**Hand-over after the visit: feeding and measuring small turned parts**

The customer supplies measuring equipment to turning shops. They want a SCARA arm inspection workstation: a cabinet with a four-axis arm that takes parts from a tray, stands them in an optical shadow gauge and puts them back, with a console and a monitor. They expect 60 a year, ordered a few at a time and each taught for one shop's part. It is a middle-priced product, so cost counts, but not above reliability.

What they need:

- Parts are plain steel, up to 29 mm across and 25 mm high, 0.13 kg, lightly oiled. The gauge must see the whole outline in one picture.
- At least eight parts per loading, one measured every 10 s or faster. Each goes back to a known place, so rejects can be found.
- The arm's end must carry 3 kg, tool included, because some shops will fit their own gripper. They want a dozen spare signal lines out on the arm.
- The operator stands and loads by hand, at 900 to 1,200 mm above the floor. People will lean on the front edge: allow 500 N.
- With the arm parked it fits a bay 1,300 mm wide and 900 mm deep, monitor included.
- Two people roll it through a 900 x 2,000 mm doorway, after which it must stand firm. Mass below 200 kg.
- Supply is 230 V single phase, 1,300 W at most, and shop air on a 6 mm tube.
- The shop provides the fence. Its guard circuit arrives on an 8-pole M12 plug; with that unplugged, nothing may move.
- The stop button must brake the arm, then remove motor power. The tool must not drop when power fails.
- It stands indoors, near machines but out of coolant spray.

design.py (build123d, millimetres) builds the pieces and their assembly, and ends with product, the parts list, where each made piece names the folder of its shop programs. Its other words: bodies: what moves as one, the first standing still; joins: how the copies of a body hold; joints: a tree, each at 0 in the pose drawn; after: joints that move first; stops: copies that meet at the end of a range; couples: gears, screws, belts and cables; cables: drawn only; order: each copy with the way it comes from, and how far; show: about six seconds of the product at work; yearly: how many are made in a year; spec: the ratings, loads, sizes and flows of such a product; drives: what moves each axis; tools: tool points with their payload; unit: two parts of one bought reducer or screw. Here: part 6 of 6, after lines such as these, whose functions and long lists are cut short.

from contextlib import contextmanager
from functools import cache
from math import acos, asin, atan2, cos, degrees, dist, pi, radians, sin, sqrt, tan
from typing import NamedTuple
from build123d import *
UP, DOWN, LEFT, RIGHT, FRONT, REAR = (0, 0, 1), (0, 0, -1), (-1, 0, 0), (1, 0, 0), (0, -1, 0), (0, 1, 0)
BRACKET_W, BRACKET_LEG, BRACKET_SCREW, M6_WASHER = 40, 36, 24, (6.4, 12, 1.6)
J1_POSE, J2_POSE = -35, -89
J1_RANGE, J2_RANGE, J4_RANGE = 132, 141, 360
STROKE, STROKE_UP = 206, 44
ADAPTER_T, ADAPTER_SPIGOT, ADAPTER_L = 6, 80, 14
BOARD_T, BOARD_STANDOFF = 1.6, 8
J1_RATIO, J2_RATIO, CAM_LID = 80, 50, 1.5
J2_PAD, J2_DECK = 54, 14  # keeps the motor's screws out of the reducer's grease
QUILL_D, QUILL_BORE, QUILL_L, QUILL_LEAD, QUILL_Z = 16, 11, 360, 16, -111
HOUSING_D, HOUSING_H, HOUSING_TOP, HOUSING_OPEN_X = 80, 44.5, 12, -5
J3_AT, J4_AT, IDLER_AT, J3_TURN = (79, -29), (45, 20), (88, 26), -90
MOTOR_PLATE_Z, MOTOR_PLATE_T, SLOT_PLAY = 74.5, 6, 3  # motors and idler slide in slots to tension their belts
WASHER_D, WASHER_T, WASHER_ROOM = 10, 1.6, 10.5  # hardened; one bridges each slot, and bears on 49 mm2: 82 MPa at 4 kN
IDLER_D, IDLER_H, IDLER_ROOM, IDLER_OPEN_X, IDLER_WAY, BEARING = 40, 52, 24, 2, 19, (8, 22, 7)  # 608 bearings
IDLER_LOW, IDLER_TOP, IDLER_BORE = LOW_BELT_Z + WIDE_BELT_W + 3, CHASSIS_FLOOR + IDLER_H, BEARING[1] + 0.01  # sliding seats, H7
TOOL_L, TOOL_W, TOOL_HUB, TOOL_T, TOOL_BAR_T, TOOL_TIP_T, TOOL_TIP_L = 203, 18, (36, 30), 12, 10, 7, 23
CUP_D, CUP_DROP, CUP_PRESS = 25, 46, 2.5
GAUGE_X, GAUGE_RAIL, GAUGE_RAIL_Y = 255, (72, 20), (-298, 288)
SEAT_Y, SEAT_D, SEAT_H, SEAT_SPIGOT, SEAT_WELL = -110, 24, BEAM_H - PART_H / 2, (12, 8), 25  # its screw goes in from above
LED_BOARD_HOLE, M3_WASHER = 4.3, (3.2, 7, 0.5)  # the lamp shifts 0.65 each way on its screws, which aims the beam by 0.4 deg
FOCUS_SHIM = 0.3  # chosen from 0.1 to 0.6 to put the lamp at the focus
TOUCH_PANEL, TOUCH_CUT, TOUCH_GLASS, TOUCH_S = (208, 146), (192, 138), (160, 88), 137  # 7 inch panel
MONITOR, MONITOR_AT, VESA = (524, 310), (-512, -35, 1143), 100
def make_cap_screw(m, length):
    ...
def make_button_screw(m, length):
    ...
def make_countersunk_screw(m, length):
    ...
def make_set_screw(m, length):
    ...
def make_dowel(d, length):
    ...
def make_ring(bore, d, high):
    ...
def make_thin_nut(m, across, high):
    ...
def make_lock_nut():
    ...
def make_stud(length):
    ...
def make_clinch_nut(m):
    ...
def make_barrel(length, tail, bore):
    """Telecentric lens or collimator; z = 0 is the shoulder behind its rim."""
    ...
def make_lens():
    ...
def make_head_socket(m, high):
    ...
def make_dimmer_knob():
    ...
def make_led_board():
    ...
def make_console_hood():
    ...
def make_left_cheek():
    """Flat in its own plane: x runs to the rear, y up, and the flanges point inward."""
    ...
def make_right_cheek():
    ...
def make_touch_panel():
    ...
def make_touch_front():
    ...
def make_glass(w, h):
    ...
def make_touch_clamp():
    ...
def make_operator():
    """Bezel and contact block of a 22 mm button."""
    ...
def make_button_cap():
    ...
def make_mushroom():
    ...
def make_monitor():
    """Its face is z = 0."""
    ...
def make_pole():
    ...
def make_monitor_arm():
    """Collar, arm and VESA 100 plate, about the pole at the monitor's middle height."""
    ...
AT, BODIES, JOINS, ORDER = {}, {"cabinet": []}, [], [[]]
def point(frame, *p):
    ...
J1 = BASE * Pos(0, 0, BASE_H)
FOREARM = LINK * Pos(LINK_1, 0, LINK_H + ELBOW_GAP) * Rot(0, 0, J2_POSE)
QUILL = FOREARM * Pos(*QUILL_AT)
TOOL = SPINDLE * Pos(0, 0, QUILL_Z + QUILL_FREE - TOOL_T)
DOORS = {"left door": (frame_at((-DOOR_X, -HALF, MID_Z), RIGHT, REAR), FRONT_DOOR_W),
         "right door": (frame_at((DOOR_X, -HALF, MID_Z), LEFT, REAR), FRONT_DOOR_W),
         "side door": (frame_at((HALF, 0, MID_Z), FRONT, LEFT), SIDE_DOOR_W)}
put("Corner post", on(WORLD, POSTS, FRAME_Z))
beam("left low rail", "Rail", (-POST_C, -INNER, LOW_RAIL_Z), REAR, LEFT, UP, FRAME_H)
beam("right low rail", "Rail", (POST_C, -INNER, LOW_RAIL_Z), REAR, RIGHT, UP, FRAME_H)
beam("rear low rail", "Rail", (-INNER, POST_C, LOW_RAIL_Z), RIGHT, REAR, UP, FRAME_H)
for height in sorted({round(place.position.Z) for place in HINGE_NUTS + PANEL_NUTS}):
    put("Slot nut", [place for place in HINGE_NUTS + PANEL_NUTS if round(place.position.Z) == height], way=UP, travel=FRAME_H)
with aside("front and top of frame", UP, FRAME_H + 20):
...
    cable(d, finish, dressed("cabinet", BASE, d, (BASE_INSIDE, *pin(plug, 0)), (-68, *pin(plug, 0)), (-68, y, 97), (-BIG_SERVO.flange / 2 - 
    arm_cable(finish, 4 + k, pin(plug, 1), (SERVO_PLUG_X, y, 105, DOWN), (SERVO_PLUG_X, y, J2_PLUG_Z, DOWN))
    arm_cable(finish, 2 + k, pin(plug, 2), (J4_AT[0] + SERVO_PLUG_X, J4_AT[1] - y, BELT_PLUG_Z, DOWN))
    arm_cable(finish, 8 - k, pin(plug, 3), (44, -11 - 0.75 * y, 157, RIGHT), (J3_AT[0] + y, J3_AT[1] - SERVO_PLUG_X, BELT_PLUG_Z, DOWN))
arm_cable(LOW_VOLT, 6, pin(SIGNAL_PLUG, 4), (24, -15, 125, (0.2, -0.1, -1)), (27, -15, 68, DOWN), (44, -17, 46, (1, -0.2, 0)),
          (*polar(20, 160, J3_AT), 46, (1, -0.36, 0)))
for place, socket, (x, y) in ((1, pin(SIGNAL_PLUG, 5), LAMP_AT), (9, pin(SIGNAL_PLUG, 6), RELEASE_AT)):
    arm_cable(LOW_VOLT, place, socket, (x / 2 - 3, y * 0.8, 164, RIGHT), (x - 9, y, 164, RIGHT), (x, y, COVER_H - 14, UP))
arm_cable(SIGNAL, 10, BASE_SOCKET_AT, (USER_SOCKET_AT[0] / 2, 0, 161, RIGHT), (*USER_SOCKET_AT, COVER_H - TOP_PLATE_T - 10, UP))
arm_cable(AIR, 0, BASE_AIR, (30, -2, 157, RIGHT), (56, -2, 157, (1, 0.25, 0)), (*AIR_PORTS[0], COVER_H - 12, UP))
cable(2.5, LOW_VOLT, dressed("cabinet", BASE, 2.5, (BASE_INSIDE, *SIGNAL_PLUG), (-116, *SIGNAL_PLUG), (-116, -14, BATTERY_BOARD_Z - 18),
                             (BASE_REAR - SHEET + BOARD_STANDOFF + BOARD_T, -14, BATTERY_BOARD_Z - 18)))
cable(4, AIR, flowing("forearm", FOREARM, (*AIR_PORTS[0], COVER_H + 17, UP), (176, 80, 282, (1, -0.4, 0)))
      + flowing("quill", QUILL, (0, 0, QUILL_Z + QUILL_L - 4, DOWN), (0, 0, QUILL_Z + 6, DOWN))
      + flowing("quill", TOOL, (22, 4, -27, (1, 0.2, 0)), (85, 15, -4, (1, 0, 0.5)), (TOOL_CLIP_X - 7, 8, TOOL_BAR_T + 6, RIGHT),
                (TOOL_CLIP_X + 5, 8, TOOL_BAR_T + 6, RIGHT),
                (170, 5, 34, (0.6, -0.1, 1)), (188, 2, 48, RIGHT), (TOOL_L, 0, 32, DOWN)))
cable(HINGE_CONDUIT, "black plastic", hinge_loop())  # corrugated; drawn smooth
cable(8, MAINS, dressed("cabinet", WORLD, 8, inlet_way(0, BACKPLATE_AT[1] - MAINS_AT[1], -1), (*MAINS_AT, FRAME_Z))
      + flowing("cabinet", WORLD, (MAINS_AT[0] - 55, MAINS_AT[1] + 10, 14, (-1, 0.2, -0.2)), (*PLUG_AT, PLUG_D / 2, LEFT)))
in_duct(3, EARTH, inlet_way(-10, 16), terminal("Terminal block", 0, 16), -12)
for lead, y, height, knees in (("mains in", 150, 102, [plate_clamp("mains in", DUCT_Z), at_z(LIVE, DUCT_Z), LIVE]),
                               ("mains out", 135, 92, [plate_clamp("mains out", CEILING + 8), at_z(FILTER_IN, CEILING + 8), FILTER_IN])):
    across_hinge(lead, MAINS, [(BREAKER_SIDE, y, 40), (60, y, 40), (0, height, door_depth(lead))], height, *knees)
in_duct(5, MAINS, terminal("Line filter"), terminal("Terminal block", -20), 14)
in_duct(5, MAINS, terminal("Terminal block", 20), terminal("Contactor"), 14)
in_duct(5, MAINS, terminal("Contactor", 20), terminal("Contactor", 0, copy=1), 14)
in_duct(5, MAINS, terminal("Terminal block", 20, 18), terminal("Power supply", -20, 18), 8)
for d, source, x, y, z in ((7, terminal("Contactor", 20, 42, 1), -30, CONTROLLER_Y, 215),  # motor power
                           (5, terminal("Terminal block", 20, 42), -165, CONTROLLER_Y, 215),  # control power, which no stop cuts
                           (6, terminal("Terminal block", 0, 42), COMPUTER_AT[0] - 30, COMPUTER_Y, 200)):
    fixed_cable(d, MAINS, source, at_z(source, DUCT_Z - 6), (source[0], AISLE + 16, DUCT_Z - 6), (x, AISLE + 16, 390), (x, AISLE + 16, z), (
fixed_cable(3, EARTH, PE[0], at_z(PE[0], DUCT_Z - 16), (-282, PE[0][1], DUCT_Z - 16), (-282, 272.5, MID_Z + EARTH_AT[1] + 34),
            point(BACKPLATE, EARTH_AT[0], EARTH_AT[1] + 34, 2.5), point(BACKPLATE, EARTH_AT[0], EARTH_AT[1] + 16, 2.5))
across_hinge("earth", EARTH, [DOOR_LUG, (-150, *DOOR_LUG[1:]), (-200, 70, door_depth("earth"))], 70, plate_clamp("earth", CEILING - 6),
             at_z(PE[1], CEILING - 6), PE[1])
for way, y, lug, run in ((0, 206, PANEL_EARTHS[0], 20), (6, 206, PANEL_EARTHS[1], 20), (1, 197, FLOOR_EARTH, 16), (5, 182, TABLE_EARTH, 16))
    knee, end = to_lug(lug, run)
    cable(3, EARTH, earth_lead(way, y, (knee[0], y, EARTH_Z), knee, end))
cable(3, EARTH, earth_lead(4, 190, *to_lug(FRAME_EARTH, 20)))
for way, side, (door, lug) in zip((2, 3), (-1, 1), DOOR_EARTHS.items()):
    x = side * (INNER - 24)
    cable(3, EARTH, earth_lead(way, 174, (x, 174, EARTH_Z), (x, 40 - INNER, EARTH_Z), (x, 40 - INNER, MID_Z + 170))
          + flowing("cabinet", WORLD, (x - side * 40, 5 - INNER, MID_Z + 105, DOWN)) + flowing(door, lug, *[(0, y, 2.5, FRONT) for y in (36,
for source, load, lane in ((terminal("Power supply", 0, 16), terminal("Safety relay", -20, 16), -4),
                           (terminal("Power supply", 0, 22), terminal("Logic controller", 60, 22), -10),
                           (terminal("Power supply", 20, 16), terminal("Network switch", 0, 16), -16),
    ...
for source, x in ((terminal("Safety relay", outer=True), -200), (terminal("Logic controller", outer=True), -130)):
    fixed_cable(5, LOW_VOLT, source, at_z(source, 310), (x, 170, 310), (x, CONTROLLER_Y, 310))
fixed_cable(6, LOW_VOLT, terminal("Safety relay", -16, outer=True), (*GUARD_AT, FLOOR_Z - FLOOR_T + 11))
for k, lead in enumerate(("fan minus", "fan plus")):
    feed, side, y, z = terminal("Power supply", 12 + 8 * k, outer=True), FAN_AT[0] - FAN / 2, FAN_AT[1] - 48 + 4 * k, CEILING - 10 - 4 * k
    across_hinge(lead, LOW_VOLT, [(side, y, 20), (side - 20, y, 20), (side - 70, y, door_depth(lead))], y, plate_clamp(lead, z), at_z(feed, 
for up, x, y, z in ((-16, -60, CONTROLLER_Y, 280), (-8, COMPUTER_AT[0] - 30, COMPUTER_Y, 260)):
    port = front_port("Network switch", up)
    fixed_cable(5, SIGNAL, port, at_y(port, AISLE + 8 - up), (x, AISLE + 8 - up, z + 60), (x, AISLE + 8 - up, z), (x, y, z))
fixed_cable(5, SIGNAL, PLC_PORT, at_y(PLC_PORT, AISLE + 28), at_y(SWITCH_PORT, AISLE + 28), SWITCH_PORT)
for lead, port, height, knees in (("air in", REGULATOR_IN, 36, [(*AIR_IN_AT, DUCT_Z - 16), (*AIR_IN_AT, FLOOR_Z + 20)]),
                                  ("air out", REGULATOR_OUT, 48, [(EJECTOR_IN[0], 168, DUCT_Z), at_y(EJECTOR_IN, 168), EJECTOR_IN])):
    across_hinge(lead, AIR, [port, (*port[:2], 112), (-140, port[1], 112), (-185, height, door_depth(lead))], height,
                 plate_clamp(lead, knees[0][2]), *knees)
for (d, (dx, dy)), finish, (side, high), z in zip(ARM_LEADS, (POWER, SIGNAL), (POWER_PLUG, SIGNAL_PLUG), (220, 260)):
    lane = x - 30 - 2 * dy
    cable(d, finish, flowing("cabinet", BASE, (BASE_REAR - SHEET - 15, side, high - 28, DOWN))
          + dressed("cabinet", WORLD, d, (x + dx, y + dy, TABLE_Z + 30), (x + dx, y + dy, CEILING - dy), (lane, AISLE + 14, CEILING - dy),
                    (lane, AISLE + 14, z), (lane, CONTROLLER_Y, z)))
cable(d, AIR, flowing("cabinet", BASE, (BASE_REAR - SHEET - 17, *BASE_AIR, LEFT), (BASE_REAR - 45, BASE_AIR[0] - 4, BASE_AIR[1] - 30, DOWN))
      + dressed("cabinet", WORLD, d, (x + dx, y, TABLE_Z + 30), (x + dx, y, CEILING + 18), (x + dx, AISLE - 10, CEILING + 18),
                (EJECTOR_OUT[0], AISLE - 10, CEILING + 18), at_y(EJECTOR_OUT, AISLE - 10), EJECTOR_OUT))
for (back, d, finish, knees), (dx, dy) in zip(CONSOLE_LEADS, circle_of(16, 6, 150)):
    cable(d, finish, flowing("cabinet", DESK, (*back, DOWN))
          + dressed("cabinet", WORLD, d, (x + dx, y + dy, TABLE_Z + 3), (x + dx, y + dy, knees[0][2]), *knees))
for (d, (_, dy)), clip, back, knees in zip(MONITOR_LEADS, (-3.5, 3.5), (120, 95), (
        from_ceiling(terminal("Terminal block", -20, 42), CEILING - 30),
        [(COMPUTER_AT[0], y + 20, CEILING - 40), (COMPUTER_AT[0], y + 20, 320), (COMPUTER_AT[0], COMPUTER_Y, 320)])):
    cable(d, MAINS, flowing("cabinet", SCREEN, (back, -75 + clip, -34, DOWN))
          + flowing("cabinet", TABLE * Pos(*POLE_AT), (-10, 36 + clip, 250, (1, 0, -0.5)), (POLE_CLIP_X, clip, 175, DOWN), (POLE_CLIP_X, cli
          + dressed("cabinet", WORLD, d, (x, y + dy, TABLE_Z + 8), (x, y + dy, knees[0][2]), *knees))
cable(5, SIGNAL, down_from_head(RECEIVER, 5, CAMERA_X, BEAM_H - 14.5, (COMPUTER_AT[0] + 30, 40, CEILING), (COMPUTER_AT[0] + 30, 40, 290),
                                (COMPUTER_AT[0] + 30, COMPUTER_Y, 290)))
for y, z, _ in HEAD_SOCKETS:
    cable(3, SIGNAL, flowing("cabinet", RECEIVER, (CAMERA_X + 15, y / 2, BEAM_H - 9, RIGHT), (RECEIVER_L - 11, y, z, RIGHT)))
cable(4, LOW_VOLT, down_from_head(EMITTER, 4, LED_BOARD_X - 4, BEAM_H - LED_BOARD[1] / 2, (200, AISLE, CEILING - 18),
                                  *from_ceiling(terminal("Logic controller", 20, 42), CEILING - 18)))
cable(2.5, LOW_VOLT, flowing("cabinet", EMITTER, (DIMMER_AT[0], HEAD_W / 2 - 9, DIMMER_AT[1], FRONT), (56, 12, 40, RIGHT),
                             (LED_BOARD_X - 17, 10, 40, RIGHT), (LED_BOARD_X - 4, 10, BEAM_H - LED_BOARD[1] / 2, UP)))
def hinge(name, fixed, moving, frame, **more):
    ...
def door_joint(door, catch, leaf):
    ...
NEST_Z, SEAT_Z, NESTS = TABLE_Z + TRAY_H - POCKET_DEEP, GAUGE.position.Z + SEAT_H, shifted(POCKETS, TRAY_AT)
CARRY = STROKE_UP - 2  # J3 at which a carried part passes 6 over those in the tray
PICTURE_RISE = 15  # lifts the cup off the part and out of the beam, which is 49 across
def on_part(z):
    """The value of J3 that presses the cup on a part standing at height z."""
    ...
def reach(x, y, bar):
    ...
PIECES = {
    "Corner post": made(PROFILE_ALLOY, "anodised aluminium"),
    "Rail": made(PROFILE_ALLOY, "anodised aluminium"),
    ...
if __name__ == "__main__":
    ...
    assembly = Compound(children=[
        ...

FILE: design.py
        *[place * make_barrel(*EMITTER_BARREL) for place in AT["Emitter barrel"]],  # Emitter barrel
        *[place * make_lens() for place in AT["Emitter lens"]],  # Emitter lens
        *[place * make_ring(0, 58, 1.5) for place in AT["Emitter window"]],  # Emitter window
        *[place * make_led_board() for place in AT["LED board"]],  # LED board
        *[place * make_ring(*M3_WASHER[:2], BOARD_STANDOFF) for place in AT["Board spacer"]],  # Board spacer
        *[place * make_ring(*M3_WASHER[:2], FOCUS_SHIM) for place in AT["Focus shim"]],  # Focus shim
        *[place * make_head_socket(8, 8) for place in AT["Trigger socket"]],  # Trigger socket
        *[place * make_head_socket(12, 10) for place in AT["Network socket"]],  # Network socket
        *[place * make_dimmer_knob() for place in AT["Dimmer knob"]],  # Dimmer knob
        *[place * make_console_hood() for place in AT["Console hood"]],  # Console hood
        *[place * make_left_cheek() for place in AT["Left cheek"]],  # Left cheek
        *[place * make_right_cheek() for place in AT["Right cheek"]],  # Right cheek
        *[place * make_touch_panel() for place in AT["Touch panel"]],  # Touch panel
        *[place * make_touch_front() for place in AT["Touch front"]],  # Touch front
        *[place * make_glass(*TOUCH_GLASS) for place in AT["Touch glass"]],  # Touch glass
        *[place * make_touch_clamp() for place in AT["Touch clamp"]],  # Touch clamp
        *[place * make_operator() for place in AT["Start button"]],  # Start button
        *[place * make_button_cap() for place in AT["Green cap"]],  # Green cap
        *[place * make_operator() for place in AT["Halt button"]],  # Halt button
        *[place * make_button_cap() for place in AT["Red cap"]],  # Red cap
        *[place * make_operator() for place in AT["Reset button"]],  # Reset button
        *[place * make_button_cap() for place in AT["Yellow cap"]],  # Yellow cap
        *[place * make_operator() for place in AT["Emergency stop"]],  # Emergency stop
        *[place * make_mushroom() for place in AT["Mushroom"]],  # Mushroom
        *[place * make_monitor() for place in AT["Monitor"]],  # Monitor
        *[place * make_glass(MONITOR[0] - 8, MONITOR[1] - 20) for place in AT["Monitor screen"]],  # Monitor screen
        *[place * make_pole() for place in AT["Monitor pole"]],  # Monitor pole
        *[place * make_monitor_arm() for place in AT["Monitor arm"]],  # Monitor arm
        *[place * make_thin_nut(12, 14, 3) for place in AT["Panel nut M12"]],  # Panel nut M12
        *[place * make_thin_nut(20, 23, 3) for place in AT["Panel nut M20"]],  # Panel nut M20
        *[place * make_thin_nut(22, 26, 4) for place in AT["Panel nut M22"]],  # Panel nut M22
        *[place * make_thin_nut(25, 28, 3) for place in AT["Panel nut M25"]],  # Panel nut M25
        *[place * make_stud(8) for place in AT["Earth stud"]],  # Earth stud
        *[place * make_stud(10) for place in AT["Clamp stud"]],  # Clamp stud
        *[place * make_lock_nut() for place in AT["Lock nut M4"]],  # Lock nut M4
        *[place * make_ring(*M3_WASHER) for place in AT["Washer M3"]],  # Washer M3
        *[place * make_ring(*M6_WASHER) for place in AT["Washer M6"]],  # Washer M6
        *[place * make_ring(4.3, WASHER_D, WASHER_T) for place in AT["Hardened washer M4"]],  # Hardened washer M4
        *[place * make_clinch_nut(4) for place in AT["Clinch nut M4"]],  # Clinch nut M4
        *[place * make_clinch_nut(6) for place in AT["Clinch nut M6"]],  # Clinch nut M6
        *[place * make_ring(3, 4.2, BOARD_STANDOFF) for place in AT["Board standoff"]],  # Board standoff
        *[place * make_dowel(4, 10) for place in AT["Dowel 4x10"]],  # Dowel 4x10
        *[place * make_dowel(6, 14) for place in AT["Dowel 6x14"]],  # Dowel 6x14
        *[place * make_dowel(6, 16) for place in AT["Dowel 6x16"]],  # Dowel 6x16
        *[place * make_button_screw(3, 6) for place in AT["Button screw M3x6"]],  # Button screw M3x6
        *[place * make_button_screw(3, 8) for place in AT["Button screw M3x8"]],  # Button screw M3x8
        *[place * make_button_screw(3, 16) for place in AT["Button screw M3x16"]],  # Button screw M3x16
        *[place * make_button_screw(4, 6) for place in AT["Button screw M4x6"]],  # Button screw M4x6
        *[place * make_button_screw(4, 8) for place in AT["Button screw M4x8"]],  # Button screw M4x8
        *[place * make_button_screw(4, 10) for place in AT["Button screw M4x10"]],  # Button screw M4x10
        *[place * make_button_screw(4, 12) for place in AT["Button screw M4x12"]],  # Button screw M4x12
        *[place * make_button_screw(4, 14) for place in AT["Button screw M4x14"]],  # Button screw M4x14
        *[place * make_button_screw(6, 8) for place in AT["Button screw M6x8"]],  # Button screw M6x8
        *[place * make_button_screw(6, 10) for place in AT["Button screw M6x10"]],  # Button screw M6x10
        *[place * make_button_screw(6, 12) for place in AT["Button screw M6x12"]],  # Button screw M6x12
        *[place * make_cap_screw(3, 8) for place in AT["Cap screw M3x8"]],  # Cap screw M3x8
        *[place * make_cap_screw(4, 10) for place in AT["Cap screw M4x10"]],  # Cap screw M4x10
        *[place * make_cap_screw(4, 12) for place in AT["Cap screw M4x12"]],  # Cap screw M4x12
        *[place * make_cap_screw(4, 14) for place in AT["Cap screw M4x14"]],  # Cap screw M4x14
        *[place * make_cap_screw(4, 16) for place in AT["Cap screw M4x16"]],  # Cap screw M4x16
        *[place * make_cap_screw(4, 20) for place in AT["Cap screw M4x20"]],  # Cap screw M4x20
        *[place * make_cap_screw(4, 25) for place in AT["Cap screw M4x25"]],  # Cap screw M4x25
        *[place * make_cap_screw(4, 40) for place in AT["Cap screw M4x40"]],  # Cap screw M4x40
        *[place * make_cap_screw(5, 25) for place in AT["Cap screw M5x25"]],  # Cap screw M5x25
        *[place * make_cap_screw(5, 50) for place in AT["Cap screw M5x50"]],  # Cap screw M5x50
        *[place * make_cap_screw(6, 16) for place in AT["Cap screw M6x16"]],  # Cap screw M6x16
        *[place * make_cap_screw(6, 25) for place in AT["Cap screw M6x25"]],  # Cap screw M6x25
        *[place * make_cap_screw(8, 10) for place in AT["Cap screw M8x10"]],  # Cap screw M8x10
        *[place * make_cap_screw(8, 14) for place in AT["Cap screw M8x14"]],  # Cap screw M8x14
        *[place * make_cap_screw(8, 20) for place in AT["Cap screw M8x20"]],  # Cap screw M8x20
        *[place * make_cap_screw(8, 25) for place in AT["Cap screw M8x25"]],  # Cap screw M8x25
        *[place * make_countersunk_screw(4, 10) for place in AT["Countersunk screw M4x10"]],  # Countersunk screw M4x10
        *[place * make_countersunk_screw(6, 20) for place in AT["Countersunk screw M6x20"]],  # Countersunk screw M6x20
        *[place * make_countersunk_screw(6, 25) for place in AT["Countersunk screw M6x25"]],  # Countersunk screw M6x25
        *[place * make_countersunk_screw(8, 35) for place in AT["Countersunk screw M8x35"]],  # Countersunk screw M8x35
        *[place * make_set_screw(3, 4) for place in AT["Set screw M3x4"]],  # Set screw M3x4
        *[place * make_set_screw(4, 6) for place in AT["Set screw M4x6"]],  # Set screw M4x6
        *[place * make_set_screw(4, 8) for place in AT["Set screw M4x8"]],  # Set screw M4x8
    ])

product = {
    "name": "SCARA-fed optical inspection station",
    "yearly": 60,
    "pieces": {name: piece if "bought" in piece else {"folder": name.lower().replace(" ", "_")} | piece for name, piece in PIECES.items()},
    "bodies": BODIES,
    "joins": JOINS,
    "joints": [
        hinge("J1", "cabinet", "link", J1 * Pos(0, 0, 23), range=[-J1_RANGE - J1_POSE, J1_RANGE - J1_POSE]),
        hinge("J2", "link", "forearm", FOREARM * Pos(0, 0, -21), range=[-J2_RANGE - J2_POSE, J2_RANGE - J2_POSE]),
        hinge("J4", "forearm", "spline nut", QUILL * Pos(0, 0, 5), range=[-J4_RANGE, J4_RANGE]),
        # J3 is given from stop to stop; the controller halts 1 short of each
        {"name": "J3", "type": "slide", "on": "spline nut", "moves": "quill", "at": point(QUILL, 0, 0, 0), "axis": list(UP),
         "range": [STROKE_UP - STROKE, STROKE_UP],
         "after": {"J1": -J1_POSE, "J4": 55}},  # the whole stroke is free once the tool has left the tray
        hinge("J1 rotor", "cabinet", "J1 rotor", J1 * Pos(0, 0, -ADAPTER_L - 5)),
        hinge("J2 rotor", "forearm", "J2 rotor", FOREARM * Pos(0, 0, J2_DECK + 5)),
        hinge("J3 rotor", "forearm", "J3 rotor", FOREARM * Pos(*J3_AT, MOTOR_PLATE_Z + 9)),
        hinge("J4 rotor", "forearm", "J4 rotor", FOREARM * Pos(*J4_AT, MOTOR_PLATE_Z + 9)),
        hinge("idler", "forearm", "idler", IDLER * Pos(0, 0, IDLER_TOP - BEARING[2] / 2)),
        hinge("screw nut", "forearm", "screw nut", HOUSING * Pos(0, 0, HOUSING_H - 5)),
        door_joint("left door", "Door catch-1", "Front door-1"),
        door_joint("right door", "Door catch-2", "Front door-2"),
        door_joint("side door", "Door catch-3", "Side door-1"),
    ],
    "stops": [{"joint": "J3", "at": STROKE_UP, "between": ["Low collar-1", "Spline nut-1"]},
              {"joint": "J3", "at": STROKE_UP - STROKE, "between": ["Buffer ring-1", "Screw pulley-1"]},
              *[{"joint": door, "at": 0, "between": [leaf, f"{catch}-{k + 1}"]} for catch in ("Door catch", "Low door catch")
                for k, (door, leaf) in enumerate(zip(DOORS, ("Front door-1", "Front door-2", "Side door-1")))]],
    "couples": [
        {"follows": "J1 rotor", "drive": "J1", "ratio": -J1_RATIO, "between": ["J1 wave generator-1", "J1 flexspline-1"], "unit": True},
        {"follows": "J2 rotor", "drive": "J2", "ratio": J2_RATIO, "between": ["J2 wave generator-1", "J2 flexspline-1"], "unit": True},
        {"follows": "screw nut", "drive": "J3", "ratio": -360 / QUILL_LEAD, "between": ["Screw nut-1", "Quill-1"], "unit": True},
        {"follows": "J3 rotor", "drive": "screw nut", "between": ["J3 motor pulley-1", "Screw pulley-1"], "belt": "J3 belt-1"},
        {"follows": "idler", "drive": "J4", "between": ["Idler pinion-1", "Spline pulley-1"], "belt": "J4 second belt-1"},
        {"follows": "J4 rotor", "drive": "idler", "between": ["J4 motor pulley-1", "Idler wheel-1"], "belt": "J4 first belt-1"},
    ],
    "drives": [
        {"joint": "J1", "by": ["Large servo stator-1", "Large servo rotor-1"], "rated": 34, "peak": 74, "speed": 450},
        {"joint": "J2", "by": ["Small servo stator-1", "Small servo rotor-1"], "rated": 16, "peak": 34, "speed": 720},
        {"joint": "J3", "by": ["Small servo stator-3", "Small servo rotor-3"], "rated": 200, "peak": 600, "speed": 1100, "brake": True, "with": "J4"},
        {"joint": "J4", "by": ["Small servo stator-2", "Small servo rotor-2"], "rated": 4, "peak": 7, "speed": 3000},  # 245 N of the belt's 300
    ],
    # The arm is rated at its quill. The cup pulls 23 N at 0.6 bar of vacuum; with a steel part of 0.13 kg on it, moves are kept under 0.75 g at the cup.
    "tools": [{"on": "Quill-1", "at": point(QUILL, 0, 0, QUILL_Z), "payload_kg": 3}],

    # Supply rails
    #   230 V, 10 A: plug, gland, inlet terminal, main breaker, line filter, terminals; from there two contactors in series to the arm controller's
    #     motor input (1.1 kVA), and fused ways to its control input (0.3 A), the 24 V supply, the computer (0.4 A) and the monitor (0.2 A).
    #     The cord's earth ends on the inlet terminal, and a fixed lead joins that to the terminals; it passes no hinge. Frame, table, floor,
    #     backplate, panels and doors each have an earth lead and stud; the arm is earthed through its power cable.
    #   310 V link in the controller: four servo amplifiers; J1 1.6 A (5 A peak), J2, J3 and J4 1.3 A (4 A peak) each, on the 10 mm cable and the
    #     power plug (twelve phases and earth, nothing else), then on a 5 mm cable (4 x 0.5 mm2) to each motor.
    #   24 V and 5 V from the controller's control supply, on the 9 mm cable and the signal plug (22 of its 26 poles): the J3 brake (0.25 A), the
    #     release button, the lamp, and four encoders (0.6 A) on a 4 mm cable each; the battery board holds them at 3.4 V while the mains are off.
    #   The user's 15 lines run from the D-sub on the base to the one on the forearm, and join nothing else.
    #   24 V, 5 A from the supply: safety relay with both contactor coils, PLC, switch, touch panel, fan. The PLC reads start, halt, reset and
    #     the vacuum switch, and drives the ejector's valve and the gauge's lamp board. The camera's power and data share the computer's cable.
    #   The stop button opens both channels of the safety relay: the controller's stop input opens and it brakes the arm, the contactors drop
    #     0.5 s later, and the brake closes. Control power stays on, so the release button frees the quill and the encoders keep their count.
    #   The station has no fence of its own: the user's fence or scanner plugs into the guard socket under the floor, whose 6 mm cable
    #     (8 x 0.25 mm2) brings out the safety relay's guard input: two channels out and back, reset, 24 V and 0 V. Unplugged, the contactors stay open.
    "cables": CABLES,
    "order": ORDER[0],
    "show": [
        {"move": {"J3": CARRY}, "seconds": 0.3},
        {"move": reach(*NESTS[5], 165), "seconds": 0.7},
        {"move": {"J3": on_part(NEST_Z)}, "seconds": 0.3},
        {"move": {"J3": CARRY}, "seconds": 0.3},
        {"move": reach(GAUGE_X, SEAT_Y, 310), "seconds": 1.3},
        {"move": {"J3": on_part(SEAT_Z)}, "seconds": 0.6},
        {"move": {"J3": on_part(SEAT_Z) + PICTURE_RISE}, "seconds": 0.3},
        {"light": True, "seconds": 0.5},
        {"move": {"J3": on_part(SEAT_Z)}, "seconds": 0.3},
        {"move": {"J3": CARRY}, "seconds": 0.6},
        {"move": reach(*NESTS[0], 180), "seconds": 1.3},
        {"move": {"J3": on_part(NEST_Z)}, "seconds": 0.3},
        {"move": {"J3": CARRY}, "seconds": 0.3},
    ],
    "spec": {"grams": 165000, "volts": 230, "watts": 1300,
             "flows": [{"of": "air", "bar": 0.8, "in": point(TOOL, TOOL_L, 0, 2 - CUP_DROP), "out": point(TOOL, TOOL_L, 0, 30), "bore": 2}]},
}
